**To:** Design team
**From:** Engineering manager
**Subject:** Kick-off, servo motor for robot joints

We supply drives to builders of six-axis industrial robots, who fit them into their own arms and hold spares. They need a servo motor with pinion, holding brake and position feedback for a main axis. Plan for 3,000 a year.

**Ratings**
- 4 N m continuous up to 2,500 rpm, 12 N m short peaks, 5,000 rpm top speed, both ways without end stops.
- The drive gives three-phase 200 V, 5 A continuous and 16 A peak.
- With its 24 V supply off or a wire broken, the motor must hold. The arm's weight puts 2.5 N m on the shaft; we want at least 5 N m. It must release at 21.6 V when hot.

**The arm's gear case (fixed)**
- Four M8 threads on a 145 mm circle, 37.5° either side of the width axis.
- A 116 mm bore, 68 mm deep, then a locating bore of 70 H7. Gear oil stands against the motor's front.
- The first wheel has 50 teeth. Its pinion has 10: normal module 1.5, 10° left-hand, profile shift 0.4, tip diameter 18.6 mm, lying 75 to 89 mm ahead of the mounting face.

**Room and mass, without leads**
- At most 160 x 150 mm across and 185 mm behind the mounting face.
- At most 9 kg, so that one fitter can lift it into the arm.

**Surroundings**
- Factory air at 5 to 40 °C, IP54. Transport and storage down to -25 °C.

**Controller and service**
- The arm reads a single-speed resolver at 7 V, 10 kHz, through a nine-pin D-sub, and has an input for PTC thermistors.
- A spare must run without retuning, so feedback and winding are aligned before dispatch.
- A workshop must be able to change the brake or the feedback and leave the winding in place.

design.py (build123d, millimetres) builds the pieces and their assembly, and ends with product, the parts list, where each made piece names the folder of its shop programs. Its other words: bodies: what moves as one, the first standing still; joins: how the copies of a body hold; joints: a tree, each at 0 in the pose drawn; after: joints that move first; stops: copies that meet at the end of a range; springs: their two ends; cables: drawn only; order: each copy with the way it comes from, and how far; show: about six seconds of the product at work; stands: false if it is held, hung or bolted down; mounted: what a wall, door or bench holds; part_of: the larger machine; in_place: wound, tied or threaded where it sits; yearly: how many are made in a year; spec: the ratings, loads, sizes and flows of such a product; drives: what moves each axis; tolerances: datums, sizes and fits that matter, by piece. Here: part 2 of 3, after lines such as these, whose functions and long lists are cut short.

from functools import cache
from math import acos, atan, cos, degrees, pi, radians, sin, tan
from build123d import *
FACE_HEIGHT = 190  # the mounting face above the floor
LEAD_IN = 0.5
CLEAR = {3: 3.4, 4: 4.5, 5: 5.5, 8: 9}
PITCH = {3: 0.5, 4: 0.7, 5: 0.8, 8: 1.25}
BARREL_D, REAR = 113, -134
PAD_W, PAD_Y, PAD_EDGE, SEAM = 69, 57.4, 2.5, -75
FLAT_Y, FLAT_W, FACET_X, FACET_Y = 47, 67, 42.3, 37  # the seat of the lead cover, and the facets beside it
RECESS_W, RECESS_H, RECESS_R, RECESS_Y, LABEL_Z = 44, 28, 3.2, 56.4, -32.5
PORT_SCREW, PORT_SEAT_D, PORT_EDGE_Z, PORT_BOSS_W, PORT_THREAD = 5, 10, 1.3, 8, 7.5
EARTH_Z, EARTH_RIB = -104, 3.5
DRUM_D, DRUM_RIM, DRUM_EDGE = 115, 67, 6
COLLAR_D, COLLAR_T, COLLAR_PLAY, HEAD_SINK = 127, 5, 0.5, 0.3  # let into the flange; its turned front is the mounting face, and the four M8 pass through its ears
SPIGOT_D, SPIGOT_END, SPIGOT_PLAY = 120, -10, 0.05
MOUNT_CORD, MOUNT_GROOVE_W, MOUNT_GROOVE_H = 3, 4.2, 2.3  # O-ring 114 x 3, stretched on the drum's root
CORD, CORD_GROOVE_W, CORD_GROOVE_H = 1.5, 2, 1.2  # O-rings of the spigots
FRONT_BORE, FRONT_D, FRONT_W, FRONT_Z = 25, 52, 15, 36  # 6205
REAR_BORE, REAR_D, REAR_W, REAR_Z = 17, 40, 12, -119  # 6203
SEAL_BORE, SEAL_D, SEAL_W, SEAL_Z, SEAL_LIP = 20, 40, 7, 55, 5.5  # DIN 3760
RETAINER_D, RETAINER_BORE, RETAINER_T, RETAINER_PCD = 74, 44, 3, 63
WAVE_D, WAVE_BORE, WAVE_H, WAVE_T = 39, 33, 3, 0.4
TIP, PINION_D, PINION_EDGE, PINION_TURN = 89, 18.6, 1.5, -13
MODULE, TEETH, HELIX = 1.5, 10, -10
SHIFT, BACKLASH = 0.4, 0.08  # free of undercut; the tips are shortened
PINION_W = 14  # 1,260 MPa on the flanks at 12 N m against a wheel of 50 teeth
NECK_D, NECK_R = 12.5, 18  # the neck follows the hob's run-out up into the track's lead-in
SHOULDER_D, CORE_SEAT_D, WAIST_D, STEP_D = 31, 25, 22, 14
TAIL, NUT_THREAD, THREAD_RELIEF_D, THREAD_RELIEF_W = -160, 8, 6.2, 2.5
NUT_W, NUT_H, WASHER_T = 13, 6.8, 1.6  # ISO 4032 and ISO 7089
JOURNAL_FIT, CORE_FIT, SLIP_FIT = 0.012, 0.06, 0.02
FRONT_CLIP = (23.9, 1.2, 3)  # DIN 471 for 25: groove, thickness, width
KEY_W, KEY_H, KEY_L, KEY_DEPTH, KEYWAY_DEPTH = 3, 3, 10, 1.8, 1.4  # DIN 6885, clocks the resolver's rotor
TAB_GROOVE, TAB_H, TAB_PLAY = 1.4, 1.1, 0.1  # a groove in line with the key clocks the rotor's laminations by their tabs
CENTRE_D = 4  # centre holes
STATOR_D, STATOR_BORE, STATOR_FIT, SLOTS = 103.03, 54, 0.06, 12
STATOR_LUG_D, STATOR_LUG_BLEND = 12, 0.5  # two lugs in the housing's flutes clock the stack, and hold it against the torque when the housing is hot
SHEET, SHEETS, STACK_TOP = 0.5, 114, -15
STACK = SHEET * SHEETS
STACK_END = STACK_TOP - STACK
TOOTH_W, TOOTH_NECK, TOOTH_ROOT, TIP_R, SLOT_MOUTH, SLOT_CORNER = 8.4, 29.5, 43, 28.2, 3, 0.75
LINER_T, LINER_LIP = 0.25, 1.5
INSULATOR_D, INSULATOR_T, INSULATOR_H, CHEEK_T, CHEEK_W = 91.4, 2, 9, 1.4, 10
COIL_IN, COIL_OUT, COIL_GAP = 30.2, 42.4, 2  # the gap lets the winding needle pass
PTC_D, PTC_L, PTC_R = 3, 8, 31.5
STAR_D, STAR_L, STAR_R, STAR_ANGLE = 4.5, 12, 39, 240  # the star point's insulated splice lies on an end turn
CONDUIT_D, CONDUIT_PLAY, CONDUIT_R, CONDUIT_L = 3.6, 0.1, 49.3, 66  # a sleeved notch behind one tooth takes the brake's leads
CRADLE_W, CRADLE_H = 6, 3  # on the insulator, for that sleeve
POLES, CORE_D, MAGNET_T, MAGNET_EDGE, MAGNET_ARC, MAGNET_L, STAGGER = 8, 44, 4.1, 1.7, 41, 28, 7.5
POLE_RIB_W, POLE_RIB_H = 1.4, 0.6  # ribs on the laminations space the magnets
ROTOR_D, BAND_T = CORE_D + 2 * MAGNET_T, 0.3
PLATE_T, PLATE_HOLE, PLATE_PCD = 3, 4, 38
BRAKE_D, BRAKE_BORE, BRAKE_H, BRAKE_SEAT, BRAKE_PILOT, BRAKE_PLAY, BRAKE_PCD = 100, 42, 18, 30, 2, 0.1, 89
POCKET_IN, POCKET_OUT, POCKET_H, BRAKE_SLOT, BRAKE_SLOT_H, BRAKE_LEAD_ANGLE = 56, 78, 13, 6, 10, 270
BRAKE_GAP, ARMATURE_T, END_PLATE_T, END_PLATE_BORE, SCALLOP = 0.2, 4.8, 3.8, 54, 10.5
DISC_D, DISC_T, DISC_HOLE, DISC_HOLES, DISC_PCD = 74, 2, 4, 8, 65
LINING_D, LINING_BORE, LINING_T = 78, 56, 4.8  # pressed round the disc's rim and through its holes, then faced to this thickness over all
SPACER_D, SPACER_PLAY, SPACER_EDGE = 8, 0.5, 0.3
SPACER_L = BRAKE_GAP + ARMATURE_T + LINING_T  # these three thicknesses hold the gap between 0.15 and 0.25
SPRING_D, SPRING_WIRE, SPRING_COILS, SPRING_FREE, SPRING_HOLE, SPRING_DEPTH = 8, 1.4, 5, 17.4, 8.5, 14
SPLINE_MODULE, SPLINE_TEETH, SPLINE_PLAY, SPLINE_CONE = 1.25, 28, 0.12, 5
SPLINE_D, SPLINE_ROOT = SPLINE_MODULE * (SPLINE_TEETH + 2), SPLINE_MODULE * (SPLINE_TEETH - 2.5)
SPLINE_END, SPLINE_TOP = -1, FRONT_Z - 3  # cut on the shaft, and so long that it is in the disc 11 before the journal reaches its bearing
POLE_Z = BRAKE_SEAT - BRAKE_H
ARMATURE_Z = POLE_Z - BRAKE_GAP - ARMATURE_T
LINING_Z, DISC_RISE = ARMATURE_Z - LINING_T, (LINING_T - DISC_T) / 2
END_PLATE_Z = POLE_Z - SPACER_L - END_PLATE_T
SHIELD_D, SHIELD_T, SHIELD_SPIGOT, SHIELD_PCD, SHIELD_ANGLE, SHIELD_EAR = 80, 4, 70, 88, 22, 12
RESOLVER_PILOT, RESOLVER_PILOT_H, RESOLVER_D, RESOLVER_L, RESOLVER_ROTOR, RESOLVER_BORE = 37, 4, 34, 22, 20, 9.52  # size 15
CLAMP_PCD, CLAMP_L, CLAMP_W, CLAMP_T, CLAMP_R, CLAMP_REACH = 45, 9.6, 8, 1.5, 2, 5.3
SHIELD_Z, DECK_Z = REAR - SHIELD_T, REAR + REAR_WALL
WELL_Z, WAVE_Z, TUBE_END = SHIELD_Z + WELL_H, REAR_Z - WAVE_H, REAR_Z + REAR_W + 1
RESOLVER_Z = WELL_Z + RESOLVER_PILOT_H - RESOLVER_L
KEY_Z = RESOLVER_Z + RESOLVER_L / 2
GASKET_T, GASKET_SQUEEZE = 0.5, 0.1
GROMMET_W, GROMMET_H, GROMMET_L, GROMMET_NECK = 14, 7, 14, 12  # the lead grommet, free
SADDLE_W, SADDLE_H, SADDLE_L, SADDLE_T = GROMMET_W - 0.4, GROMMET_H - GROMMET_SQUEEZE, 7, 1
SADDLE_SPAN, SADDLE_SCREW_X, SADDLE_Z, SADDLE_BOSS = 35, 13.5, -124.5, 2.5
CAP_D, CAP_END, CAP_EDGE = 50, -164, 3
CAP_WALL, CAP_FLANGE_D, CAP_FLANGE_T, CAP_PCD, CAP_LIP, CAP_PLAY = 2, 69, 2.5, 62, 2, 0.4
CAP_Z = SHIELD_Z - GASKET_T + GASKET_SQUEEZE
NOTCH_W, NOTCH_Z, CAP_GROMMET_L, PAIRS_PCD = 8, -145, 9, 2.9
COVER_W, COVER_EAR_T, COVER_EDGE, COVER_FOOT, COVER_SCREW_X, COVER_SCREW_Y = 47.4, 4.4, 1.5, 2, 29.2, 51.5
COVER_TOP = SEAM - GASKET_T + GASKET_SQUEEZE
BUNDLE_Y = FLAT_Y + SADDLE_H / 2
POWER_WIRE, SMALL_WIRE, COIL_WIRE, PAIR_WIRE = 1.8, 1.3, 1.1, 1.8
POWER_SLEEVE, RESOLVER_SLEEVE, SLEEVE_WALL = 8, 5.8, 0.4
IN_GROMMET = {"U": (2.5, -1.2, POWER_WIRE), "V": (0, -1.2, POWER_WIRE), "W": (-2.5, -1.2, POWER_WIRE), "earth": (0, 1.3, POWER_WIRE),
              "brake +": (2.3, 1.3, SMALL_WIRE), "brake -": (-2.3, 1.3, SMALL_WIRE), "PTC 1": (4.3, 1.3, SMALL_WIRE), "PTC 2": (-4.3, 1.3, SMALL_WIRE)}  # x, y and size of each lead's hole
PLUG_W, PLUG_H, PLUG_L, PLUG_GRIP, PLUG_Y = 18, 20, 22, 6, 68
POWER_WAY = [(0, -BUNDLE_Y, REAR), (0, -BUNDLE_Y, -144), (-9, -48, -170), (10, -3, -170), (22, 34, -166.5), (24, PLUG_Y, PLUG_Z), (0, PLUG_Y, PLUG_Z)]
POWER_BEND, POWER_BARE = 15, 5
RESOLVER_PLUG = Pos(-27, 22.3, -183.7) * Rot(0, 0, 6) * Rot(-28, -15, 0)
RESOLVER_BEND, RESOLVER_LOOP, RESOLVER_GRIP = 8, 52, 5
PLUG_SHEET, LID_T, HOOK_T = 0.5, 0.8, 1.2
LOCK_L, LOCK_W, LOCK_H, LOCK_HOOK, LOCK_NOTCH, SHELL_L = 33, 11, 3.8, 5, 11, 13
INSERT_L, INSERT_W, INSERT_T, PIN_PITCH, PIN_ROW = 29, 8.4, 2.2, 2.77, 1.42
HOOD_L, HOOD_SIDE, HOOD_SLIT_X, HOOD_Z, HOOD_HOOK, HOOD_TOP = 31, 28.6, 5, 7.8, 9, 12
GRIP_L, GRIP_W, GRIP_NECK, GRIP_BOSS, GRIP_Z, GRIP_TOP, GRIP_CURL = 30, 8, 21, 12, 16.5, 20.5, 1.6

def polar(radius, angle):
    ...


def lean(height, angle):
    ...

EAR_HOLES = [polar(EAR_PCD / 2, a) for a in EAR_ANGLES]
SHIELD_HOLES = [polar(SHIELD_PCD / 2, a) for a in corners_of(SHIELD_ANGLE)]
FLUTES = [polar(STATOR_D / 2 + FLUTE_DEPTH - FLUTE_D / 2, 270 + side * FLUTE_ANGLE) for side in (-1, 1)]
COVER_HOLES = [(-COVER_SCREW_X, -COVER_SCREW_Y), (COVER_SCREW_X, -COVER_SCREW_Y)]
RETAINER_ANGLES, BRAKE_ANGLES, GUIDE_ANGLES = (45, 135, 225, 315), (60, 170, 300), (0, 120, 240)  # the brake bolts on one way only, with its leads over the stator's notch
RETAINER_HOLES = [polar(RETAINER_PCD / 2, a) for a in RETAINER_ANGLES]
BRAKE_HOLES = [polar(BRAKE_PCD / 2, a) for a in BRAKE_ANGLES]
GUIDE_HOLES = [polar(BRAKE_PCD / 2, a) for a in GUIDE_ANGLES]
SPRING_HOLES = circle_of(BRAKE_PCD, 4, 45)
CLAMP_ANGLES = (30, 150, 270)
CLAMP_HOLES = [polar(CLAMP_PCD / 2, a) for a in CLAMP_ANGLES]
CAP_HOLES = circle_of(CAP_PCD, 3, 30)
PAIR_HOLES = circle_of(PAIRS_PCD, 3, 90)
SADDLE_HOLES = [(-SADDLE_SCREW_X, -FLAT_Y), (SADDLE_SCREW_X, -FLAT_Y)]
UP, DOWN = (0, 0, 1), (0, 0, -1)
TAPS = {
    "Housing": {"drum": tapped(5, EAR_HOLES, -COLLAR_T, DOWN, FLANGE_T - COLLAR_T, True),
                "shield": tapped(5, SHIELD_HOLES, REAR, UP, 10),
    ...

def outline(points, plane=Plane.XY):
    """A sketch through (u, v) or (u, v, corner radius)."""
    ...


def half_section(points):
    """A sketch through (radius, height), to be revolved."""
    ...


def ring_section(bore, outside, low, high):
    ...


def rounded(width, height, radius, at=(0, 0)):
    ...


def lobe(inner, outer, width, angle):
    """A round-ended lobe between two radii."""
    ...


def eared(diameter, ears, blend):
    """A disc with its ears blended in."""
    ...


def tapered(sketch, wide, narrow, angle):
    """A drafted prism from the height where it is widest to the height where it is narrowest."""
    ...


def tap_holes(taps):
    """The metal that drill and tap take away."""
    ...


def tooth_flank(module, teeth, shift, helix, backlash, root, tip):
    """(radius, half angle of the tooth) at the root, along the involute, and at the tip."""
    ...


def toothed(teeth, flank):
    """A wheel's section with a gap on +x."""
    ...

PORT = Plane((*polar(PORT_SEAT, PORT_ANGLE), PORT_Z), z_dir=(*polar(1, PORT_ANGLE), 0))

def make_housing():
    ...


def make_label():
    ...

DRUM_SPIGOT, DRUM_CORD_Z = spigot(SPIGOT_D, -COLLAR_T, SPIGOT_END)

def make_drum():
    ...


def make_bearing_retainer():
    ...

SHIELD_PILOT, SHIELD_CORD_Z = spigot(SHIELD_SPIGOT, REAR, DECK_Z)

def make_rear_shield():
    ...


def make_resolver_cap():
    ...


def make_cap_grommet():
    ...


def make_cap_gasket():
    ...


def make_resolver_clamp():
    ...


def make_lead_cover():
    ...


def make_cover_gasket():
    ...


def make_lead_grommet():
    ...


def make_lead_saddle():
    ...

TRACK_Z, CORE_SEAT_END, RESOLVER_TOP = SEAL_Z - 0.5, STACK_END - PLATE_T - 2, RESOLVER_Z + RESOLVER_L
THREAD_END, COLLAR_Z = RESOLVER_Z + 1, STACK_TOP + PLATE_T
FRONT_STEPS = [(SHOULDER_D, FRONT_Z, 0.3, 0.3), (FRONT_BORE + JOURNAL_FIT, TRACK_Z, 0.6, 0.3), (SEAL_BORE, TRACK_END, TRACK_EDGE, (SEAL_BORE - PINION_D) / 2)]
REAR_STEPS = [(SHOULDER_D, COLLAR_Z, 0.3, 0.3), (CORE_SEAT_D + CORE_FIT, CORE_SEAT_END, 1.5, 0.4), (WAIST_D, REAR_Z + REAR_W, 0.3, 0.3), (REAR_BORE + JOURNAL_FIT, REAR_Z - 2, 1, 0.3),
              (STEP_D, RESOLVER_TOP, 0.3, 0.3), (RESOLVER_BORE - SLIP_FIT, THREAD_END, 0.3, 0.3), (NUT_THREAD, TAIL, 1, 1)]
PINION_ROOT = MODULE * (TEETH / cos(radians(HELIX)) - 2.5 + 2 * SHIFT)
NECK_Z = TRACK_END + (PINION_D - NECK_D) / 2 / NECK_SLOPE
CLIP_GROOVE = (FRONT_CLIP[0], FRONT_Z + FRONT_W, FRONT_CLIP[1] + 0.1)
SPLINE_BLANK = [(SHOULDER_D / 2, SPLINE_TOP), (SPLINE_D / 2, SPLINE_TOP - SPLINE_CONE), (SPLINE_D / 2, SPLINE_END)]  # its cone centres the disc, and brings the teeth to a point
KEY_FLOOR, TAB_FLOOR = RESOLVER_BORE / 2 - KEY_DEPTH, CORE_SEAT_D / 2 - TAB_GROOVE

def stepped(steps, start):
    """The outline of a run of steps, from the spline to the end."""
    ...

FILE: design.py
def make_shaft():
    front, rear = stepped(FRONT_STEPS, SPLINE_TOP), stepped(REAR_STEPS, SPLINE_END)
    neck = [(NECK_D / 2, NECK_Z, NECK_R), (NECK_D / 2, TIP - PINION_W), (0, TIP - PINION_W)]
    teeth = toothed(TEETH, tooth_flank(MODULE, TEETH, SHIFT, HELIX, BACKLASH, PINION_ROOT / 2, PINION_D / 2))
    twist = degrees(2 * PINION_W * sin(radians(HELIX)) / (MODULE * TEETH))
    with BuildPart() as pinion:
        add(Solid.extrude_linear_with_rotation(teeth.face(), (0, 0, 0), (0, 0, PINION_W), twist))
        revolve(half_section([(0, -1), (PINION_D / 2 + 0.01, -1), (PINION_D / 2 + 0.01, PINION_W + 0.01, PINION_EDGE), (0, PINION_W + 0.01)]), Axis.Z, mode=Mode.INTERSECT)
    with BuildPart() as spline:
        extrude(Pos(0, 0, SPLINE_END) * toothed(SPLINE_TEETH, tooth_flank(SPLINE_MODULE, SPLINE_TEETH, 0, 0, 0, SPLINE_ROOT / 2, SPLINE_D / 2)), SPLINE_TOP - SPLINE_END, dir=UP)
        revolve(half_section([*SPLINE_BLANK[:2], (SPLINE_D, SPLINE_TOP - SPLINE_CONE), (SPLINE_D, SPLINE_TOP)]), Axis.Z, mode=Mode.SUBTRACT)
    with BuildPart() as shaft:
        revolve(half_section([(0, TAIL), *rear[::-1], *front, *neck]), Axis.Z)
        add(spline.part)
        add(Pos(0, 0, TIP - PINION_W) * Rot(0, 0, PINION_TURN) * pinion.part)
        for diameter, start, width in [CLIP_GROOVE, (THREAD_RELIEF_D, THREAD_END - THREAD_RELIEF_W, THREAD_RELIEF_W)]:
            revolve(ring_section(diameter, SHOULDER_D, start, start + width), Axis.Z, mode=Mode.SUBTRACT)
        for end, way in ((TIP, -1), (TAIL, 1)):
            revolve(half_section([(0, end), (CENTRE_D / 2, end), (0, end + way * lean(CENTRE_D / 2, 60))]), Axis.Z, mode=Mode.SUBTRACT)
        with BuildSketch(Plane.YZ.offset(KEY_FLOOR)):
            with Locations((0, KEY_Z)):
                SlotOverall(KEY_L, KEY_W, rotation=90)
        extrude(amount=KEY_H, mode=Mode.SUBTRACT)
        with BuildSketch(Plane.YZ.offset(TAB_FLOOR)):
            with Locations((0, (STACK_TOP + CORE_SEAT_END) / 2)):
                SlotCenterToCenter(STACK_TOP - CORE_SEAT_END, KEY_W, rotation=90)
        extrude(amount=KEY_H, mode=Mode.SUBTRACT)
    return shaft.part


POLE_RIB_ANGLES = [STAGGER / 2 + (k + 0.5) * 360 / POLES for k in range(POLES)]


def make_rotor_lamination():
    """The ribs lie half the stagger off the tab, so that the same sheet, turned over, takes the second row of magnets."""
    with BuildPart() as lamination:
        with BuildSketch():
            Circle(CORE_D / 2)
            with PolarLocations(CORE_D / 2, POLES, POLE_RIB_ANGLES[0]):
                Rectangle(2 * POLE_RIB_H, POLE_RIB_W)
            Circle(CORE_SEAT_D / 2, mode=Mode.SUBTRACT)
            with Locations((CORE_SEAT_D / 2, 0)):
                Rectangle(2 * TAB_H, KEY_W - TAB_PLAY)
        extrude(amount=SHEET)
    return lamination.part


def make_magnet():
    inner, edge = CORE_D / 2, CORE_D / 2 + MAGNET_EDGE
    with BuildPart() as magnet:
        with BuildSketch():
            with BuildLine():
                seat = ThreePointArc(polar(inner, -MAGNET_ARC / 2), (inner, 0), polar(inner, MAGNET_ARC / 2))
                crown = ThreePointArc(polar(edge, -MAGNET_ARC / 2), (ROTOR_D / 2, 0), polar(edge, MAGNET_ARC / 2))
                Line(seat @ 0, crown @ 0)
                Line(seat @ 1, crown @ 1)
            make_face()
        extrude(amount=MAGNET_L, dir=UP)
    return magnet.part


def make_balance_plate():
    with BuildPart() as plate:
        with BuildSketch():
            Circle(ROTOR_D / 2)
            Circle(CORE_SEAT_D / 2, mode=Mode.SUBTRACT)
            with PolarLocations(PLATE_PCD / 2, POLES):  # for balancing putty
                Circle(PLATE_HOLE / 2, mode=Mode.SUBTRACT)
        extrude(amount=PLATE_T)
    return plate.part


def make_ring(bore, outside, height):
    with BuildPart() as ring:
        revolve(ring_section(bore, outside, 0, height), Axis.Z)
    return ring.part


# ---------------------------------------------------------------- stator

def slot_half():
    """One side of the slot that lies on +x, from the bore to the corner of its floor."""
    def on_tooth(along, across):
        return Vector(along, across).rotate(Axis.Z, -180 / SLOTS)
    neck, root = on_tooth(TOOTH_NECK, TOOTH_W / 2), on_tooth(TOOTH_ROOT, TOOTH_W / 2)
    return [(STATOR_BORE / 2 - 1, -SLOT_MOUTH / 2), (TIP_R, -SLOT_MOUTH / 2, 0.3), (neck.X, neck.Y, SLOT_CORNER), (root.X, root.Y, SLOT_CORNER)]


SLOT_FLOOR = TOOTH_ROOT / cos(pi / SLOTS)
SLOT_OUTLINE = [*slot_half(), (SLOT_FLOOR, 0, SLOT_CORNER), *[(p[0], -p[1], *p[2:]) for p in slot_half()[::-1]]]
SLOT_ANGLES = [(k + 0.5) * 360 / SLOTS for k in range(SLOTS)]
TOOTH_ANGLES = [k * 360 / SLOTS for k in range(SLOTS)]


def slotted(rim, bore):
    with BuildSketch() as sketch:
        add(rim)
        Circle(bore / 2, mode=Mode.SUBTRACT)
        add([Rot(0, 0, a) * outline(SLOT_OUTLINE) for a in SLOT_ANGLES], mode=Mode.SUBTRACT)
    return sketch.sketch


def stator_rim():
    """The lamination's outline, with a lug for each flute of the housing."""
    with BuildSketch() as lugs:
        with Locations(*FLUTES):
            Circle(STATOR_LUG_D / 2)
    return eared(STATOR_D + STATOR_FIT, lugs.sketch, STATOR_LUG_BLEND)


def make_stator_lamination():
    with BuildPart() as lamination:
        extrude(slotted(stator_rim(), STATOR_BORE), SHEET)
        extrude(lobe(CONDUIT_R, STATOR_D, CONDUIT_D + CONDUIT_PLAY, BRAKE_LEAD_ANGLE), SHEET, mode=Mode.SUBTRACT)
    return lamination.part


def make_end_insulator():
    cheek, wall = COIL_IN - 0.7 - CHEEK_T / 2, INSULATOR_D / 2
    with BuildSketch() as rim:
        Circle(wall)
    with BuildPart() as insulator:
        extrude(slotted(rim.sketch, STATOR_BORE + 1), INSULATOR_T)
        revolve(half_section([(wall - 1.15, INSULATOR_T), (wall, INSULATOR_T), (wall - 0.1, INSULATOR_H), (wall - 1.05, INSULATOR_H)]), Axis.Z)
        add([Rot(0, 0, a) * tapered(rounded(CHEEK_T, CHEEK_W - 2, 0.5, (cheek, 0)), INSULATOR_T, INSULATOR_H - 3, 1) for a in TOOTH_ANGLES])
        with BuildSketch():
            with PolarLocations(wall - 0.8, 1, BRAKE_LEAD_ANGLE):
                Rectangle(CONDUIT_R - wall + 0.8, CRADLE_W, align=(Align.MIN, Align.CENTER))
            with Locations(polar(CONDUIT_R, BRAKE_LEAD_ANGLE)):
                Circle((CONDUIT_D + CONDUIT_PLAY) / 2, mode=Mode.SUBTRACT)
        extrude(amount=CRADLE_H)
    return insulator.part


def liner_corners():
    """The liner's outer face: along the slot's walls and floor, with a short return at each tooth tip."""
    neck = Vector(SLOT_OUTLINE[2][:2])
    start = neck + (Vector(SLOT_OUTLINE[1][:2]) - neck).normalized() * LINER_LIP
    return [(start.X, start.Y), *[p[:2] for p in SLOT_OUTLINE[2:-2]], (start.X, -start.Y)]


def make_slot_liner():
    with BuildPart() as liner:
        with BuildSketch():
            with BuildLine():
                FilletPolyline(*liner_corners(), radius=SLOT_CORNER)
                offset(amount=LINER_T, side=Side.LEFT)
            make_face()
        extrude(amount=STACK + 2 * INSULATOR_T, dir=UP)
    return liner.part


def coil_build(along):
    """The winding's depth beside a tooth."""
    return lean(along, 180 / SLOTS) - COIL_GAP / 2 - TOOTH_W / 2 - LINER_T


def make_stator_coil():
    width, length = TOOTH_W + 2 * LINER_T, STACK + 2 * INSULATOR_T
    with BuildPart() as coil:
        for along in (COIL_IN, COIL_OUT):
            with BuildSketch(Plane.YZ.offset(along)):
                RectangleRounded(width + 2 * coil_build(along), length + 2 * coil_build(along), coil_build(along))
        loft(ruled=True)
        Box(STATOR_D, width, length, mode=Mode.SUBTRACT)
    return coil.part


# ---------------------------------------------------------------- brake

BRAKE_BODY = [(BRAKE_BORE / 2, 0), ((BRAKE_D - BRAKE_PLAY) / 2, 0), ((BRAKE_D - BRAKE_PLAY) / 2, BRAKE_H - LEAD_IN), ((BRAKE_D - BRAKE_PLAY) / 2 - LEAD_IN, BRAKE_H), (BRAKE_BORE / 2, BRAKE_H)]
DISC_FLANK = tooth_flank(SPLINE_MODULE, SPLINE_TEETH, 0, 0, -SPLINE_PLAY, SPLINE_D / 2 - 1.8 * SPLINE_MODULE, SPLINE_D / 2 + 0.3)


def make_brake_body():
    with BuildPart() as body:
        revolve(half_section(BRAKE_BODY), Axis.Z)
        revolve(ring_section(POCKET_IN, POCKET_OUT, 0, POCKET_H), Axis.Z, mode=Mode.SUBTRACT)
        extrude(lobe((POCKET_IN + POCKET_OUT) / 4, BRAKE_D / 2 + BRAKE_SLOT, BRAKE_SLOT, BRAKE_LEAD_ANGLE), BRAKE_SLOT_H, mode=Mode.SUBTRACT)
        with Locations(*SPRING_HOLES):
            Cylinder(SPRING_HOLE / 2, 2 * SPRING_DEPTH, mode=Mode.SUBTRACT)
        with Locations(*BRAKE_HOLES):
            Hole(CLEAR[5] / 2)
        add(tap_holes(TAPS["Brake body"]), mode=Mode.SUBTRACT)
    return body.part


def notched(bore, notches):
    """A brake plate with round-ended notches (width, angle) in its rim, and one for the leads."""
    with BuildSketch() as sketch:
        Circle(BRAKE_D / 2)
        Circle(bore / 2, mode=Mode.SUBTRACT)
        add([lobe(BRAKE_PCD / 2, BRAKE_D, width, angle) for width, angle in notches], mode=Mode.SUBTRACT)
        add(lobe(CONDUIT_R, BRAKE_D, BRAKE_SLOT, BRAKE_LEAD_ANGLE), mode=Mode.SUBTRACT)
    return sketch.sketch


def make_brake_armature():
    with BuildPart() as armature:
        extrude(notched(BRAKE_BORE, [(SCALLOP, a) for a in BRAKE_ANGLES] + [(SPACER_D + SPACER_PLAY, a) for a in GUIDE_ANGLES]), ARMATURE_T)
    return armature.part


def make_brake_end_plate():
    with BuildPart() as plate:
        extrude(notched(END_PLATE_BORE, [(SCALLOP, a) for a in BRAKE_ANGLES]), END_PLATE_T)
        with Locations(*GUIDE_HOLES):
            Hole(CLEAR[4] / 2)
    return plate.part


def make_brake_spacer():
    with BuildPart() as spacer:
        Cylinder(SPACER_D / 2, SPACER_L, align=(Align.CENTER, Align.CENTER, Align.MIN))
        chamfer(spacer.edges().filter_by(GeomType.CIRCLE), SPACER_EDGE)
        Hole(CLEAR[4] / 2)
    return spacer.part


def make_brake_spring():
    """The room that the coil spring takes as fitted"""
    return make_ring(SPRING_D - 2 * SPRING_WIRE, SPRING_D, SPRING_DEPTH + BRAKE_GAP)


def disc_blank(bore):
    with BuildSketch() as sketch:
        Circle(DISC_D / 2)
        Circle(bore / 2, mode=Mode.SUBTRACT)
        with PolarLocations(DISC_PCD / 2, DISC_HOLES):
            Circle(DISC_HOLE / 2, mode=Mode.SUBTRACT)
    return sketch.sketch


DISC_PILOT = 2 * DISC_FLANK[0][0] - 0.6  # the bore before it is broached


def make_brake_disc():
    with BuildPart() as disc:
        with BuildSketch():
            add(disc_blank(DISC_PILOT))
            add(toothed(SPLINE_TEETH, DISC_FLANK), mode=Mode.SUBTRACT)
        extrude(amount=DISC_T)
    return disc.part


def make_brake_lining():
    with BuildPart() as lining:
        revolve(ring_section(LINING_BORE, LINING_D, 0, LINING_T), Axis.Z)
        extrude(Pos(0, 0, DISC_RISE) * disc_blank(DISC_PILOT), DISC_T, dir=UP, mode=Mode.SUBTRACT)
    return lining.part


# ---------------------------------------------------------------- bought parts

def make_screw(size, length, head="cap"):
    """ISO 4762 cap, ISO 7380 button or ISO 10642 countersunk screw."""
    r, tip = size / 2, 0.1 * size
    cap, cone = {3: 2.75, 4: 3.5, 5: 4.25}[size], 1.12 * size
    top, key, crown = {"cap": (size, {3: 2.5, 4: 3, 5: 4}[size], [(r, 0), (cap, 0), (cap, size, tip)]),
                       "button": (0.55 * size, size / 2 + 0.5, [(r, 0), (0.95 * size, 0), (0.95 * size, 0.33), (0.8 * size, 0.36 * size, 1.5), (0.45 * size, 0.55 * size)]),
                       "countersunk": (0, 0.6 * size, [(r, r - cone), (cone, 0)])}[head]
    with BuildPart() as screw:
        revolve(half_section([(0, -length), (r - tip, -length), (r, tip - length), *crown, (0, top)]), Axis.Z)
        with BuildSketch(Plane.XY.offset(top)):
            RegularPolygon(key / 2, 6, major_radius=False)
        extrude(amount=-0.4 * size, mode=Mode.SUBTRACT)
    return screw.part


def make_nut():
    with BuildPart() as nut:
        with BuildSketch():
            RegularPolygon(NUT_W / 2, 6, major_radius=False)
            Circle(NUT_THREAD / 2, mode=Mode.SUBTRACT)
        extrude(amount=NUT_H)
        revolve(half_section([(0, 0), (NUT_W / 2, 0), (NUT_W / 2 + 1.1, 0.8), (NUT_W / 2 + 1.1, NUT_H - 0.8), (NUT_W / 2, NUT_H), (0, NUT_H)]), Axis.Z, mode=Mode.INTERSECT)
    return nut.part


def make_inner_ring(bore, outside, width, balls):
    pitch, ball = (bore + outside) / 4, 0.15 * (outside - bore)
    with BuildPart() as ring:
        revolve(ring_section(bore, 2 * pitch - 1.2 * ball, 0, width), Axis.Z)
        with Locations((0, 0, width / 2)):
            with PolarLocations(pitch, balls):
                Sphere(ball)
    return ring.part


def make_outer_ring(bore, outside, width):
    """The outer ring of a ball bearing, with its raceway and two seals."""
    pitch, ball = (bore + outside) / 4, 0.15 * (outside - bore)
    with BuildPart() as ring:
        revolve(ring_section(2 * pitch + 1.2 * ball, outside, 0, width), Axis.Z)
        chamfer(ring.edges().filter_by(GeomType.CIRCLE).group_by(SortBy.RADIUS)[-1], 0.3)
        with Locations((0, 0, width / 2)):
            Torus(pitch, ball + 0.04, mode=Mode.SUBTRACT)
        for low in (0.3, width - 1.3):
            revolve(ring_section(2 * pitch - 1.2 * ball + 0.4, 2 * pitch + 1.2 * ball, low, low + 1), Axis.Z)
    return ring.part


def make_o_ring(bore, cord):
    with BuildPart() as ring:
        Torus((bore + cord) / 2, cord / 2)
    return ring.part


def make_circlip(groove, thickness, width):
    with BuildPart() as clip:
        with BuildSketch():
            with Locations((-0.5, 0)):
                Circle(groove / 2 + width - 0.5)
            with Locations(*[polar(groove / 2 + 2, a) for a in (-12, 12)]):
                Circle(2.2)
                Circle(1, mode=Mode.SUBTRACT)
            Circle(groove / 2, mode=Mode.SUBTRACT)
            Rectangle(groove, 2, align=(Align.MIN, Align.CENTER), mode=Mode.SUBTRACT)
        extrude(amount=thickness)
    return clip.part


def make_key():
    with BuildPart() as key:
        with BuildSketch(Plane.YZ):
            SlotOverall(KEY_L, KEY_W, rotation=90)
        extrude(amount=KEY_H)
    return key.part


def make_oil_seal():
    """The sealing lip faces the gear oil, the dust lip the bearing."""
    lip, case = SEAL_BORE / 2, SEAL_D / 2
    with BuildPart() as seal:
        revolve(half_section([(lip, 0), (case, 0), (case, SEAL_W), (case - 1.8, SEAL_W), (case - 1.8, 2), (lip + 3, 2), (lip + 3, SEAL_W - 0.4),
                              (lip + 0.7, SEAL_W - 0.4), (lip - 0.3, SEAL_LIP), (lip + 1.2, 2), (lip, 0.6)]), Axis.Z)
    return seal.part


def make_wave_spring():
    """Four waves, squeezed by 1.2 as fitted; it is drawn 0.2 into the bearing that it presses"""
    span, rise = (WAVE_D + WAVE_BORE) / 4, WAVE_H + 0.2 - WAVE_T
    line = [(x, rise * (1 + cos(2 * pi * x / span)) / 2) for x in (k * span / 8 for k in range(-10, 11))]
    with BuildPart() as spring:
        with BuildSketch(Plane.XZ):
            with BuildLine():
                low, high = Spline(*line), Spline(*[(x, z + WAVE_T) for x, z in line])
                Line(low @ 0, high @ 0)
                Line(low @ 1, high @ 1)
            make_face()
        extrude(amount=WAVE_D, both=True)
        revolve(ring_section(WAVE_BORE, WAVE_D, -1, WAVE_H + 1), Axis.Z, mode=Mode.INTERSECT)
    return spring.part


def make_resolver_stator():
    """Servo flange, the windings of rotary transformer and stator, and a block with six terminals."""
    bore, body, flange = RESOLVER_ROTOR / 2 + 0.3, RESOLVER_D / 2, RESOLVER_L - RESOLVER_PILOT_H
    with BuildPart() as stator:
        revolve(half_section([(bore + 1, 0), (body, 0), (body, flange), ((RESOLVER_PILOT - SLIP_FIT) / 2, flange), ((RESOLVER_PILOT - SLIP_FIT) / 2, RESOLVER_L), (bore, RESOLVER_L),
                              (bore, 15), (bore + 1, 15), (bore + 1, 11), (bore, 11), (bore, 4), (bore + 1, 4)]), Axis.Z)
        with Locations((0, body, NOTCH_Z - RESOLVER_Z)):
            Box(10, 4, 6)
    return stator.part


def make_resolver_rotor():
    bore, body = RESOLVER_BORE / 2, RESOLVER_ROTOR / 2
    with BuildPart() as rotor:
        revolve(half_section([(bore, 0), (body - 2, 0), (body - 2, 4), (body, 4), (body, 11), (body - 2, 11), (body - 2, 15), (body, 15), (body, RESOLVER_L), (bore, RESOLVER_L)]), Axis.Z)
        Box(bore + KEYWAY_DEPTH, KEY_W, RESOLVER_L, align=(Align.MIN, Align.CENTER, Align.MIN), mode=Mode.SUBTRACT)
    return rotor.part


def make_bead(diameter, length):
    """A thermistor, or the star point's splice in its cap."""
    with BuildPart() as bead:
        Cylinder(diameter / 2, length, rotation=(90, 0, 0))
        fillet(bead.edges().filter_by(GeomType.CIRCLE), 1)
    return bead.part


LUG_T, LUG_L, LOCK_WASHER_T = 0.8, 13, 0.5


def make_earth_lug():
    with BuildPart() as lug:
        with BuildSketch():
            Circle(4)
            Rectangle(3.4, LUG_L - 5, align=(Align.CENTER, Align.MAX))
            Circle(4.3 / 2, mode=Mode.SUBTRACT)
        extrude(amount=LUG_T)
        with Locations((0, 3 - LUG_L, 1.7)):
            Box(3.4, 6, 3.4)
    return lug.part


def hooked(half, radius):
    """A bent strip seen on edge, from the corners of one half of its inner face."""
    line = [*[(-x, z) for x, z in half[::-1]], *half]
    with BuildSketch(Plane.XZ) as strip:
        with BuildLine():
            FilletPolyline(*line, radius=radius)
            offset(amount=LID_T, side=Side.RIGHT if half[1][1] > half[0][1] else Side.LEFT)
        make_face()
    return strip.sketch


def d_shape(inset):
    """The mating face of a D-sub 9, shell size E."""
    long, short, across, corner = 9.4 - inset, 7.8 - inset, 4.55 - inset, 2.5 - inset
    return outline([(-long, -across, corner), (long, -across, corner), (short, across, corner), (-short, across, corner)])


def make_resolver_plug():
    """Front shell and slide lock: a thin band round the mating face, hooked up at both ends; the pins point down."""
    with BuildPart() as plug:
        extrude(outline([(-LOCK_L / 2, 0, 1), (LOCK_L / 2, 0, 1), (LOCK_L / 2, LOCK_HOOK, 0.4), (-LOCK_L / 2, LOCK_HOOK, 0.4)], Plane.XZ), LOCK_W / 2, both=True)
        Box(LOCK_L - 2 * HOOK_T, LOCK_W - 2 * PLUG_SHEET, 2 * (LOCK_H - PLUG_SHEET), mode=Mode.SUBTRACT)
        with Locations((0, 0, LOCK_H)):
            Box(LOCK_L - 2 * HOOK_T, LOCK_W, LOCK_HOOK, align=(Align.CENTER, Align.CENTER, Align.MIN), mode=Mode.SUBTRACT)
        extrude(d_shape(0), LOCK_H, dir=UP)
        extrude(d_shape(0.4), LOCK_H, dir=UP, mode=Mode.SUBTRACT)
        Box(LOCK_NOTCH, LOCK_W, 2 * PLUG_SHEET, mode=Mode.SUBTRACT)
    return plug.part


def make_resolver_shell():
    """The rear shell, round the insert's contacts."""
    with BuildPart() as shell:
        extrude(Pos(0, 0, LOCK_H) * rounded(SHELL_L, LOCK_W, 1.5), HOOD_Z - LOCK_H)
        extrude(Pos(0, 0, LOCK_H) * rounded(INSERT_L, INSERT_W, 0.5), INSERT_T, mode=Mode.SUBTRACT)
        Hole(RESOLVER_SLEEVE / 2)
    return shell.part


def make_resolver_insert():
    with BuildPart() as insert:
        extrude(Pos(0, 0, LOCK_H) * rounded(INSERT_L, INSERT_W, 0.5), INSERT_T)
        with Locations(*[(PIN_PITCH * (k - 2), -PIN_ROW, LOCK_H) for k in range(5)], *[(PIN_PITCH * (k - 1.5), PIN_ROW, LOCK_H) for k in range(4)]):
            Cylinder(0.5, LOCK_H - PLUG_SHEET, align=(Align.CENTER, Align.CENTER, Align.MAX))
    return insert.part


def make_resolver_hood():
    """The shield: two slit side plates under a lid that is hooked down at both ends."""
    with BuildPart() as hood:
        extrude(hooked([(HOOD_L / 2, HOOD_TOP), (HOOD_L / 2, HOOD_HOOK)], 0.3), LOCK_W / 2, both=True)
        with BuildSketch(Plane.XY.offset(HOOD_Z)):
            with GridLocations(0, LOCK_W - PLUG_SHEET, 1, 2):
                Rectangle(HOOD_SIDE, PLUG_SHEET)
            with Locations((-HOOD_SLIT_X, -LOCK_W / 2), (HOOD_SLIT_X, LOCK_W / 2)):
                Rectangle(1, 4 * PLUG_SHEET, mode=Mode.SUBTRACT)
        extrude(amount=HOOD_TOP - HOOD_Z)
        Hole(RESOLVER_SLEEVE / 2)
    return hood.part


def make_resolver_grip():
    """The cable clamp: a neck on the hood, and a webbed strap that is curled up at both ends."""
    with BuildPart() as grip:
        extrude(Pos(0, 0, HOOD_TOP + LID_T) * rounded(GRIP_NECK, GRIP_W, 3), GRIP_Z - HOOD_TOP - LID_T)
        extrude(hooked([(GRIP_L / 2, GRIP_Z), (GRIP_L / 2, GRIP_TOP), (GRIP_L / 2 - GRIP_CURL - 1, GRIP_TOP)], GRIP_CURL), GRIP_W / 2, both=True)
        with BuildSketch(Plane.XZ):
            with Locations((0, (GRIP_Z + GRIP_TOP) / 2)):
                RectangleRounded(GRIP_L + LID_T, GRIP_TOP - GRIP_Z + LID_T, GRIP_CURL + LID_T / 2)
        extrude(amount=PLUG_SHEET, both=True)
        extrude(Pos(0, 0, GRIP_Z) * rounded(GRIP_BOSS, GRIP_W, 3), GRIP_TOP + LID_T - GRIP_Z)
        Hole(RESOLVER_SLEEVE / 2)
    return grip.part

def make_power_plug():
    """Nine ways, keyed, with a latch and a strain relief; the leads come in along +z."""
    with BuildPart() as plug:
        extrude(rounded(13, 13, 3), PLUG_GRIP)
        with BuildSketch(Plane.XY.offset(PLUG_GRIP)):
            RectangleRounded(PLUG_H, PLUG_W, 1.5)
        extrude(amount=PLUG_L)
        Cylinder(POWER_SLEEVE / 2, 2 * PLUG_GRIP, mode=Mode.SUBTRACT)
        extrude(outline([(-8.5, -7.5), (6, -7.5), (8.5, -5), (8.5, 7.5), (-8.5, 7.5)], Plane.XY.offset(PLUG_GRIP + 12)), 10, dir=UP, mode=Mode.SUBTRACT)
        with Locations((0, 0, PLUG_GRIP + 15)):
            with GridLocations(5, 4.5, 3, 3):
                Cylinder(0.8, 8)
        with Locations((10.5, 0, PLUG_GRIP + 14)):
            Box(3, 6, 12)
    return plug.part


def make_cable_tie():
    with BuildPart() as tie:
        Cylinder(POWER_SLEEVE / 2 + 1, 3.6)
        with Locations((POWER_SLEEVE / 2 + 2.5, 0, 0)):
            Box(4.5, 6, 5.5)
        Hole(POWER_SLEEVE / 2)
    return tie.part


def route(corners, radius):
    """(point, heading) at both ends of a run, and at the start, middle and end of each of its bends."""
    corners = [Vector(c) for c in corners]
    stops = [(corners[0], (corners[1] - corners[0]).normalized())]
    for before, corner, after in zip(corners, corners[1:], corners[2:]):
        come, go = (corner - before).normalized(), (after - corner).normalized()
        half = radians(come.get_angle(go)) / 2
        middle = corner + (go - come).normalized() * radius * (1 / cos(half) - 1)
        stops += [(corner - come * radius * tan(half), come), (middle, (come + go).normalized()), (corner + go * radius * tan(half), go)]
    return stops + [(corners[-1], (corners[-1] - corners[-2]).normalized())]


def beside(stops, shift):
    """The same run for one lead of a bundle, which starts that far from the middle."""
    shift, lead = Vector(shift), []
    for (_, before), (point, heading) in zip(stops[:1] + stops, stops):
        if before.get_angle(heading) > 0.01:
            shift = shift.rotate(Axis((0, 0, 0), before.cross(heading)), before.get_angle(heading))
        lead.append((point + shift, heading))
    return lead


def make_sleeve(stops, diameter):
    points = [point for point, _ in stops]
    with BuildPart() as sleeve:
        with BuildLine() as way:
            for k in range(0, len(points) - 1, 3):
                Line(points[k], points[k + 1])
            for k in range(1, len(points) - 2, 3):
                ThreePointArc(*points[k:k + 3])
        with BuildSketch(Plane(points[0], z_dir=stops[0][1])):
            Circle(diameter / 2)
            Circle(diameter / 2 - SLEEVE_WALL, mode=Mode.SUBTRACT)
        sweep(path=way.wire())
    return sleeve.part


# ---------------------------------------------------------------- wiring

POWER_RUN = route(POWER_WAY, POWER_BEND)
SLEEVE_RUN = route([Vector(POWER_WAY[1]) + POWER_RUN[3][1] * POWER_BARE, *POWER_WAY[2:]], POWER_BEND)
PLUG_PLACE = Plane(POWER_RUN[-1][0] - POWER_RUN[-1][1] * PLUG_GRIP, x_dir=UP, z_dir=POWER_RUN[-1][1]).location
TIE_PLACE = Plane(SLEEVE_RUN[3][0] + SLEEVE_RUN[3][1] * 2, x_dir=SLEEVE_RUN[3][1].cross(Vector(DOWN)) + Vector(UP) / 2, z_dir=SLEEVE_RUN[3][1]).location
CAP_GROMMET_Y = CAP_D / 2 - CAP_WALL - 1
ABOVE_PLUG, IN_GRIP, ON_INSERT = ((RESOLVER_PLUG * Pos(0, 0, height)).position for height in (GRIP_TOP + 2.5 * RESOLVER_BEND, GRIP_TOP - RESOLVER_GRIP, LOCK_H + INSERT_T))
RESOLVER_WAY = [(0, RESOLVER_LOOP, NOTCH_Z), ABOVE_PLUG]
RESOLVER_RUN = route([(0, RESOLVER_D / 2 + 2, NOTCH_Z), *RESOLVER_WAY, ON_INSERT], RESOLVER_BEND)
RESOLVER_SLEEVE_RUN = route([(0, CAP_GROMMET_Y + CAP_GROMMET_L, NOTCH_Z), *RESOLVER_WAY, IN_GRIP], RESOLVER_BEND)
PHASES = {"U": (300, 37, "red plastic"), "V": (270, 40, "cream plastic"), "W": (240, 34, "black plastic")}  # first tooth, radius of its links, colour
IN_BUNDLE = {"U": (1.8, -1.4), "V": (0, -1.4), "W": (-1.8, -1.4), "earth": (0, 0.45), "brake +": (1.2, 1.6), "brake -": (-1.2, 1.6), "PTC 1": (1.65, 0.25), "PTC 2": (-1.65, 0.25)}
LEAD_Z = STACK_END - INSULATOR_H - 8
DUCT_Y, BRAKE_LEAD_X, PTC_LEAD_X = 52.6, 7, 9.5  # under the cover the phases pass over the earth screw, the thin leads beside it


def on_end_turn(angle, radius, diameter):
    """The place of something round that lies across a coil's rear end turn."""
    return Rot(0, 0, angle) * Pos(radius, 0, STACK_END - INSULATOR_T - coil_build(radius) - diameter / 2 / cos(pi / SLOTS))


PTC_PLACES = [on_end_turn(first, PTC_R, PTC_D) for first, _, _ in PHASES.values()]  # a bead on the first coil of each phase, the three in series
STAR_PLACE = on_end_turn(STAR_ANGLE, STAR_R, STAR_D)


def coil_start(angle, radius):
    return Vector(radius, -2, STACK_END - INSULATOR_T - coil_build(radius)).rotate(Axis.Z, angle)


def on_end_turns(start, end, radius):
    """A link that lies on the end turns between two angles, where the resin binds it to each coil that it crosses."""
    return [(on_end_turn(angle, radius, COIL_WIRE).position, Vector(*polar(1, angle + 90))) for angle in (start + k * (end - start) / 4 for k in range(5))]


def level(point, height):
    return Vector(point.X, point.Y, height)


def cable(diameter, finish, stops):
    return {"d": diameter, "finish": finish, "through": [["frame", [point.X, point.Y, point.Z + FACE_HEIGHT], list(heading)] for point, heading in stops]}


def in_hole(name, height=REAR + GROMMET_L + 2):
    return Vector(IN_GROMMET[name][0], IN_GROMMET[name][1] - BUNDLE_Y, height)


def to_power_plug(name, finish, corners):
    """A lead through its corners and its hole in the grommet, into its place in the bundle, and with the bundle to the plug."""
    diameter, bundle = IN_GROMMET[name][2], beside(POWER_RUN, (*IN_BUNDLE[name], 0))[1:]
    gathered = [in_hole(name, REAR - 1.7), level(bundle[0][0], REAR - 5.5), bundle[0][0]]
    return cable(diameter, finish, route([*corners, *gathered], 3.3 * diameter)[:-1] + bundle)


def wiring():
    leads = []
    for name, (first, radius, colour) in PHASES.items():
        start, duct = coil_start(first, radius), Vector(IN_GROMMET[name][0], -DUCT_Y, LEAD_Z)
        leads.append(to_power_plug(name, colour, [start, level(start, LEAD_Z), duct, level(duct, EARTH_Z - 7), in_hole(name)]))
        leads += [cable(COIL_WIRE, "copper", on_end_turns(tooth + 2, tooth + 88, radius)) for tooth in range(first, first + 270, 90)]
        mouth = (STAR_PLACE * Pos(COIL_WIRE * (radius - PHASES["U"][1]) / 3, -STAR_L / 2, 0)).position
        leads.append(cable(COIL_WIRE, "copper", [*on_end_turns(first - 88, STAR_ANGLE - 20, radius), (mouth, Vector(*polar(1, STAR_ANGLE + 90)))]))
    leads.append(to_power_plug("earth", "green plastic", [in_hole("earth", EARTH_Z - LUG_L)]))
    for name, side in (("brake +", 1), ("brake -", -1)):
        start, down = (Vector(r, 0.7 * side, POLE_Z + 7).rotate(Axis.Z, BRAKE_LEAD_ANGLE) for r in (POCKET_OUT / 2 - 0.1, CONDUIT_R))
        duct = Vector(BRAKE_LEAD_X * side, -CONDUIT_R, LEAD_Z + 2)
        leads.append(to_power_plug(name, "blue plastic", [start, down, level(down, SEAM - 2), duct, level(duct, EARTH_Z - 3), in_hole(name)]))
    for name, side, bead in (("PTC 1", 1, PTC_PLACES[0]), ("PTC 2", -1, PTC_PLACES[-1])):
        start, duct = (bead * Pos(0.8, 0, 0.3 - PTC_D / 2)).position, Vector(PTC_LEAD_X * side, -CONDUIT_R, LEAD_Z - 2.2)
        leads.append(to_power_plug(name, "grey plastic", [start, level(start, duct.Z), duct + Vector(0, 8, 0), duct, level(duct, EARTH_Z - 3), in_hole(name)]))
    for bead, following in zip(PTC_PLACES, PTC_PLACES[1:]):
        leads.append(cable(SMALL_WIRE, "grey plastic", route([(bead * Pos(0, -PTC_L / 2, 0)).position, (following * Pos(0, PTC_L / 2, 0)).position], 0)))
    for (x, z), colour in zip(PAIR_HOLES, ("red plastic", "yellow plastic", "white plastic")):
        leads.append(cable(PAIR_WIRE, colour, beside(RESOLVER_RUN, (x, 0, z))))
    return leads


if __name__ == "__main__":
    motor, over = Pos(0, 0, FACE_HEIGHT), Rot(180, 0, 0)
    on_flat = motor * Pos(0, -FLAT_Y, 0)

    def at(height, place=(0, 0)):
        return motor * Pos(*place, height)

    stator_lamination, rotor_lamination, magnet = make_stator_lamination(), make_rotor_lamination(), make_magnet()
    slot_liner, stator_coil, end_insulator, balance_plate = make_slot_liner(), make_stator_coil(), make_end_insulator(), make_balance_plate()
    brake_spring, brake_spacer, thermistor, resolver_clamp = make_brake_spring(), make_brake_spacer(), make_bead(PTC_D, PTC_L), make_resolver_clamp()
    drum_screw, shield_screw, brake_screw = make_screw(5, 12, "countersunk"), make_screw(5, 12, "button"), make_screw(5, 30)
    retainer_screw, guide_screw, cover_screw = make_screw(4, 12, "button"), make_screw(4, 20, "button"), make_screw(4, 12)
    clamp_screw, cap_screw, short_screw = make_screw(3, 6), make_screw(3, 8), make_screw(4, 6, "button")
    sheets = [STACK_END + k * SHEET for k in range(SHEETS)]
    rows = [(STACK_TOP - MAGNET_L, STAGGER / 2), (STACK_END, -STAGGER / 2)]

    assembly = Compound(children=[
        motor * make_housing(),  # Housing-1
        motor * make_drum(),  # Drum-1
        motor * make_rear_shield(),  # Rear shield-1
        motor * make_resolver_cap(),  # Resolver cap-1
        on_flat * Pos(0, 0, REAR) * Rot(90, 0, 0) * make_lead_cover(),  # Lead cover-1
        on_flat * Pos(0, 0, SEAM + GASKET_SQUEEZE / 2) * over * make_cover_gasket(),  # Cover gasket-1
        at(CAP_Z - GASKET_SQUEEZE / 2) * make_cap_gasket(),  # Cap gasket-1
        at(REAR, (0, -BUNDLE_Y)) * make_lead_grommet(),  # Lead grommet-1
        on_flat * Pos(0, 0, SADDLE_Z) * Rot(90, 0, 0) * make_lead_saddle(),  # Lead saddle-1
        at(NOTCH_Z, (0, CAP_GROMMET_Y + CAP_GROMMET_L)) * Rot(90, 0, 0) * make_cap_grommet(),  # Cap grommet-1
        at(LABEL_Z, (0, -RECESS_Y)) * Rot(90, 0, 0) * make_label(),  # Label-1
        *[at(z) * stator_lamination for z in sheets],  # Stator lamination
        *[at(STACK_END - INSULATOR_T) * Rot(0, 0, a) * slot_liner for a in SLOT_ANGLES],  # Slot liner
        *[place * end_insulator for place in (at(STACK_TOP), at(STACK_END) * Rot(0, 180, 0))],  # End insulator
        *[at(STACK_TOP - STACK / 2) * Rot(0, 0, a) * stator_coil for a in TOOTH_ANGLES],  # Stator coil
        *[motor * place * thermistor for place in PTC_PLACES],  # Thermistor
        motor * STAR_PLACE * make_bead(STAR_D, STAR_L),  # Star point splice-1
        at(STACK_END, polar(CONDUIT_R, BRAKE_LEAD_ANGLE)) * make_ring(CONDUIT_D - 2 * SLEEVE_WALL, CONDUIT_D, CONDUIT_L),  # Brake lead sleeve-1
        motor * make_shaft(),  # Shaft-1
        *[at(z) * balance_plate for z in (STACK_TOP, STACK_END - PLATE_T)],  # Balance plate
        *[(at(z) if k < SHEETS / 2 else at(z + SHEET) * over) * rotor_lamination for k, z in enumerate(sheets[::-1])],  # Rotor lamination
        *[at(z) * Rot(0, 0, turn + k * 360 / POLES) * magnet for z, turn in rows for k in range(POLES)],  # Rotor magnet
        at(STACK_END - PLATE_T) * make_ring(ROTOR_D, ROTOR_D + 2 * BAND_T, STACK + 2 * PLATE_T),  # Rotor band-1
        at(FRONT_Z) * make_inner_ring(FRONT_BORE, FRONT_D, FRONT_W, 9),  # Front bearing inner ring-1
        at(FRONT_Z) * make_outer_ring(FRONT_BORE, FRONT_D, FRONT_W),  # Front bearing outer ring-1
        at(REAR_Z) * make_inner_ring(REAR_BORE, REAR_D, REAR_W, 8),  # Rear bearing inner ring-1
        at(REAR_Z) * make_outer_ring(REAR_BORE, REAR_D, REAR_W),  # Rear bearing outer ring-1
        at(FRONT_Z - RETAINER_T) * make_bearing_retainer(),  # Bearing retainer-1
        at(FRONT_Z + FRONT_W) * make_circlip(*FRONT_CLIP),  # Bearing circlip-1
        at(WAVE_Z) * make_wave_spring(),  # Wave spring-1
        at(SEAL_Z) * make_oil_seal(),  # Oil seal-1
        at(POLE_Z) * make_brake_body(),  # Brake body-1
        at(POLE_Z + 0.5) * make_ring(POCKET_IN + 0.2, POCKET_OUT - 0.2, POCKET_H - 0.5),  # Brake coil-1
        *[at(POLE_Z - BRAKE_GAP, p) * brake_spring for p in SPRING_HOLES],  # Brake spring
        *[at(POLE_Z - SPACER_L, p) * brake_spacer for p in GUIDE_HOLES],  # Brake spacer
        at(ARMATURE_Z) * make_brake_armature(),  # Brake armature-1
        at(LINING_Z + DISC_RISE) * make_brake_disc(),  # Brake disc-1
        at(LINING_Z) * make_brake_lining(),  # Brake lining-1
        at(END_PLATE_Z) * make_brake_end_plate(),  # Brake end plate-1
        at(KEY_Z, (KEY_FLOOR, 0)) * make_key(),  # Resolver key-1
        at(RESOLVER_Z) * make_resolver_stator(),  # Resolver stator-1
        at(RESOLVER_Z) * make_resolver_rotor(),  # Resolver rotor-1
        *[at(WELL_Z - CLAMP_T, p) * Rot(0, 0, a) * resolver_clamp for p, a in zip(CLAMP_HOLES, CLAMP_ANGLES)],  # Resolver clamp
        at(RESOLVER_Z - WASHER_T) * make_ring(8.4, 16, WASHER_T),  # Resolver washer-1
        at(RESOLVER_Z - WASHER_T - NUT_H) * make_nut(),  # Resolver nut, thread lock-1
        at(MOUNT_CORD / 2 - MOUNT_GROOVE_H) * make_o_ring(DRUM_D - 1, MOUNT_CORD),  # Mounting O-ring-1
        at(DRUM_CORD_Z) * make_o_ring(SPIGOT_D - 2 * CORD, CORD),  # Drum O-ring-1
        at(SHIELD_CORD_Z) * make_o_ring(SHIELD_SPIGOT - 2 * CORD, CORD),  # Shield O-ring-1
        *[at(-HEAD_SINK, p) * drum_screw for p in EAR_HOLES],  # Drum screw, thread lock
        *[at(SHIELD_Z, p) * over * shield_screw for p in SHIELD_HOLES],  # Shield screw, thread lock
        *[at(POLE_Z, p) * over * brake_screw for p in BRAKE_HOLES],  # Brake screw, thread lock
        *[at(END_PLATE_Z, p) * over * guide_screw for p in GUIDE_HOLES],  # End plate screw, thread lock
        *[at(FRONT_Z - RETAINER_T, p) * over * retainer_screw for p in RETAINER_HOLES],  # Retainer screw, thread lock
        *[at(WELL_Z - CLAMP_T, p) * over * clamp_screw for p in CLAMP_HOLES],  # Clamp screw, thread lock
        *[at(CAP_Z - CAP_FLANGE_T, p) * over * cap_screw for p in CAP_HOLES],  # Cap screw, thread lock
        *[at(COVER_TOP - COVER_EAR_T, p) * over * cover_screw for p in COVER_HOLES],  # Cover screw, thread lock
        *[at(SADDLE_Z, p) * Rot(90, 0, 0) * Pos(0, 0, SADDLE_T) * cap_screw for p in SADDLE_HOLES],  # Saddle screw, thread lock
        on_flat * Pos(0, 0, EARTH_Z) * Rot(90, 0, 0) * make_earth_lug(),  # Earth lug-1
        on_flat * Pos(0, -LUG_T, EARTH_Z) * Rot(90, 0, 0) * make_ring(4.3, 9, LOCK_WASHER_T),  # Earth spring washer-1
        on_flat * Pos(0, -LUG_T - LOCK_WASHER_T, EARTH_Z) * Rot(90, 0, 0) * short_screw,  # Earth screw-1
        motor * PORT.location * make_screw(PORT_SCREW, 8, "button"),  # Test port screw, thread lock-1
        motor * make_sleeve(SLEEVE_RUN, POWER_SLEEVE),  # Power sleeve-1
        motor * TIE_PLACE * make_cable_tie(),  # Cable tie-1
        motor * PLUG_PLACE * make_power_plug(),  # Power plug-1
        motor * make_sleeve(RESOLVER_SLEEVE_RUN, RESOLVER_SLEEVE),  # Resolver sleeve-1
        motor * RESOLVER_PLUG * make_resolver_plug(),  # Resolver plug-1
        motor * RESOLVER_PLUG * make_resolver_insert(),  # Resolver plug insert-1
        motor * RESOLVER_PLUG * make_resolver_shell(),  # Resolver plug shell-1
        motor * RESOLVER_PLUG * make_resolver_hood(),  # Resolver plug hood-1
        motor * RESOLVER_PLUG * make_resolver_grip(),  # Resolver plug grip-1
    ])


def copies(name, count, first=1):
    return [f"{name}-{k}" for k in range(first, first + count)]


def threads(piece):
    return [{"male": False, "d": tap["size"], "pitch": PITCH[tap["size"]], "from": list(mouth), "to": list(Vector(mouth) + Vector(tap["way"]) * tap["length"])}
            for tap in TAPS[piece].values() for mouth in tap["mouths"]]


def made(folder, material, finish, **more):
    return {"folder": folder, "material": material, "finish": finish, **more}


def bought(name, material, finish, grams, **more):
    return {"bought": name, "material": material, "finish": finish, "grams": grams, **more}


def put(names, way, travel):
    return {"put": [names] if isinstance(names, str) else names, "from": list(way), "travel": travel}


def fit(diameter, height, size, angle=0, **more):
    return {"at": [*polar(diameter / 2, angle), height], "size": size, **more}


def shoulder(diameter, height, place):
    return {"at": [diameter / 2, 0, height], "place": place}


def turned_on(seat, register, *features):
    """A casting's drawing: the face that it seats on, its register, and the fits that run true to these."""
    return {"general": "ISO 2768-mK", "datums": [seat, register["at"]], "features": [register, *features]}


def on_axis(height):
    return [0, 0, FACE_HEIGHT + height]


ORANGE, CAST, FRONT = "#ee6a14 paint", "aluminium A380", (0, -1, 0)
RESOLVER, D_SUB = "brushless resolver, size 15, single speed, 7 V 10 kHz", "D-sub plug, 9 pins, with slide lock and metal hood"
FRONT_BEARING, REAR_BEARING = "deep-groove ball bearing 6205-2RS C3, 25 x 52 x 15", "deep-groove ball bearing 6203-2RS C3, 17 x 40 x 12"
STATOR_SHEETS, ROTOR_SHEETS = copies("Stator lamination", SHEETS), copies("Rotor lamination", SHEETS)
COILS, LINERS, MAGNETS = copies("Stator coil", SLOTS), copies("Slot liner", SLOTS), copies("Rotor magnet", 2 * POLES)

product = {
    "name": "Robot joint servo motor with pinion, brake and resolver",
    "yearly": 3000,
    "pieces": {
        "Housing": made("housing", CAST, ORANGE, inside="aluminium", threads=threads("Housing")),
        "Drum": made("drum", CAST, "aluminium", threads=threads("Drum")),
        "Rear shield": made("rear_shield", CAST, "aluminium", threads=threads("Rear shield")),
        "Resolver cap": made("resolver_cap", CAST, "aluminium"),
        "Lead cover": made("lead_cover", CAST, ORANGE),
        "Cover gasket": made("cover_gasket", "rubber NBR", "black rubber"),
        "Cap gasket": made("cap_gasket", "rubber NBR", "black rubber"),
        "Lead grommet": made("lead_grommet", "rubber NBR", "black rubber"),
        "Lead saddle": made("lead_saddle", "steel DC01", "zinc steel"),
        "Cap grommet": made("cap_grommet", "rubber NBR", "black rubber"),
        "Label": made("label", "PET", "white plastic"),
        "Stator lamination": made("stator_lamination", "electrical steel M400-50A", "steel"),
        "Slot liner": bought("aramid-polyester slot insulation 0.25, class F, creased", "PET", "cream plastic", 0.8, flexible=True),
        "End insulator": made("end_insulator", "PA6-GF30 V0", "black plastic"),
        "Stator coil": bought("enamelled copper wire 0.9, class F, 50 turns, 200 V 4.4 A", "copper", "copper", 47),
        "Thermistor": bought("PTC thermistor 140 C, one bead of a DIN 44082 triplet", "ceramic", "blue plastic", 0.15),
        "Star point splice": bought("insulated closed-end crimp splice for three enamelled wires of 0.9, class F", "copper", "cream plastic", 0.6),
        "Brake lead sleeve": bought("acrylic glass sleeving 2.8, class F", "glass fibre", "cream plastic", 0.4),
        "Shaft": made("shaft", "case-hardening steel 16MnCr5", "steel",
                      threads=[{"male": True, "d": NUT_THREAD, "pitch": PITCH[NUT_THREAD], "from": [0, 0, TAIL], "to": [0, 0, THREAD_END - THREAD_RELIEF_W]}]),
        "Balance plate": made("balance_plate", "brass C260", "brass"),
        "Rotor lamination": made("rotor_lamination", "electrical steel M400-50A", "steel"),
        "Rotor magnet": bought("arc magnet NdFeB N42SH, nickel plated, 28 long", "NdFeB", "nickel", 12),
        "Rotor band": bought("glass banding tape with epoxy, 0.3", "glass fibre", "#c9b56a plastic", 6),
        "Front bearing inner ring": bought(FRONT_BEARING, "bearing steel 100Cr6", "steel", 58),
        "Front bearing outer ring": bought(FRONT_BEARING, "bearing steel 100Cr6", "steel", 70),
        "Rear bearing inner ring": bought(REAR_BEARING, "bearing steel 100Cr6", "steel", 28),
        "Rear bearing outer ring": bought(REAR_BEARING, "bearing steel 100Cr6", "steel", 37),
        "Bearing retainer": made("bearing_retainer", "steel C45", "zinc steel"),
        "Bearing circlip": bought("circlip DIN 471 25 x 1.2", "spring steel", "blackened steel", 2, flexible=True),
        "Wave spring": bought("wave spring washer for a 40 bearing, free height 4.2, 120 N at 3", "spring steel", "blackened steel", 1, flexible=True),
        "Oil seal": bought("radial shaft seal DIN 3760 AS 20 x 40 x 7 FKM", "rubber FKM", "brown rubber", 9),
        "Brake body": made("brake_body", "mild steel S235", "zinc steel", threads=threads("Brake body")),
        "Brake coil": bought("brake coil 24 V 16 W, 850 turns of 0.335 enamelled copper, for 8 N m", "copper", "copper", 150),
        "Brake spring": made("brake_spring", "spring steel", "steel"),
        "Brake spacer": made("brake_spacer", "stainless steel 303", "steel"),
        "Brake armature": made("brake_armature", "mild steel S235", "blackened steel"),
        "Brake disc": made("brake_disc", "stainless steel 304", "steel"),
        "Brake lining": made("brake_lining", "bakelite", "#4a3b2c plastic"),  # a phenolic friction compound
        "Brake end plate": made("brake_end_plate", "mild steel S235", "blackened steel"),
        "Resolver key": bought("parallel key DIN 6885 A 3 x 3 x 10", "steel C45", "steel", 0.7),
        "Resolver stator": bought(RESOLVER, "steel", "steel", 60),
        "Resolver rotor": bought(RESOLVER, "steel", "steel", 30),
        "Resolver clamp": made("resolver_clamp", "steel C45", "blackened steel"),
        "Resolver washer": {"bought": "ISO7089 M8"},
        "Resolver nut, thread lock": {"bought": "ISO4032 M8"},
        "Mounting O-ring": {"bought": "ORING 114x3", "material": "rubber NBR"},
        "Drum O-ring": {"bought": "ORING 117x1.5", "material": "rubber NBR"},
        "Shield O-ring": {"bought": "ORING 67x1.5", "material": "rubber NBR"},
        "Drum screw, thread lock": {"bought": "ISO10642 M5x12"},
        "Shield screw, thread lock": {"bought": "ISO7380 M5x12"},
        "Brake screw, thread lock": {"bought": "ISO4762 M5x30"},
        "End plate screw, thread lock": {"bought": "ISO7380 M4x20"},
        "Retainer screw, thread lock": {"bought": "ISO7380 M4x12"},
        "Clamp screw, thread lock": {"bought": "ISO4762 M3x6"},
        "Cap screw, thread lock": {"bought": "ISO4762 M3x8"},
        "Saddle screw, thread lock": {"bought": "ISO4762 M3x8"},
        "Cover screw, thread lock": {"bought": "ISO4762 M4x12", "finish": ORANGE},
        "Earth lug": bought("crimp ring terminal M4, 1.0 mm2", "copper", "tin", 1),
        "Earth spring washer": {"bought": "DIN137 M4"},
        "Earth screw": {"bought": "ISO7380 M4x6"},
        "Test port screw, thread lock": {"bought": "ISO7380 M5x8", "finish": "blackened steel"},
        "Power sleeve": bought("silicone glass sleeving 7", "silicone", "#d8c020 plastic", 2),
        "Cable tie": bought("cable tie 3.6", "PA6", "#a89428 plastic", 0.5, flexible=True),
        "Power plug": bought("keyed power plug, 9 crimp pins, 400 V 16 A, with latch and strain relief", "PA6", "black plastic", 14),
        "Resolver sleeve": bought("silicone glass sleeving 5", "silicone", "#d8c020 plastic", 1),
        "Resolver plug": bought(D_SUB, "steel", "steel", 4),
        "Resolver plug insert": bought(D_SUB, "PBT-GF30", "#5c4626 plastic", 1.5),
        "Resolver plug shell": bought(D_SUB, "steel", "nickel", 2),
        "Resolver plug hood": bought(D_SUB, "steel", "dark grey paint", 3),
        "Resolver plug grip": bought(D_SUB, "zinc", "#747674 paint", 6),
    },
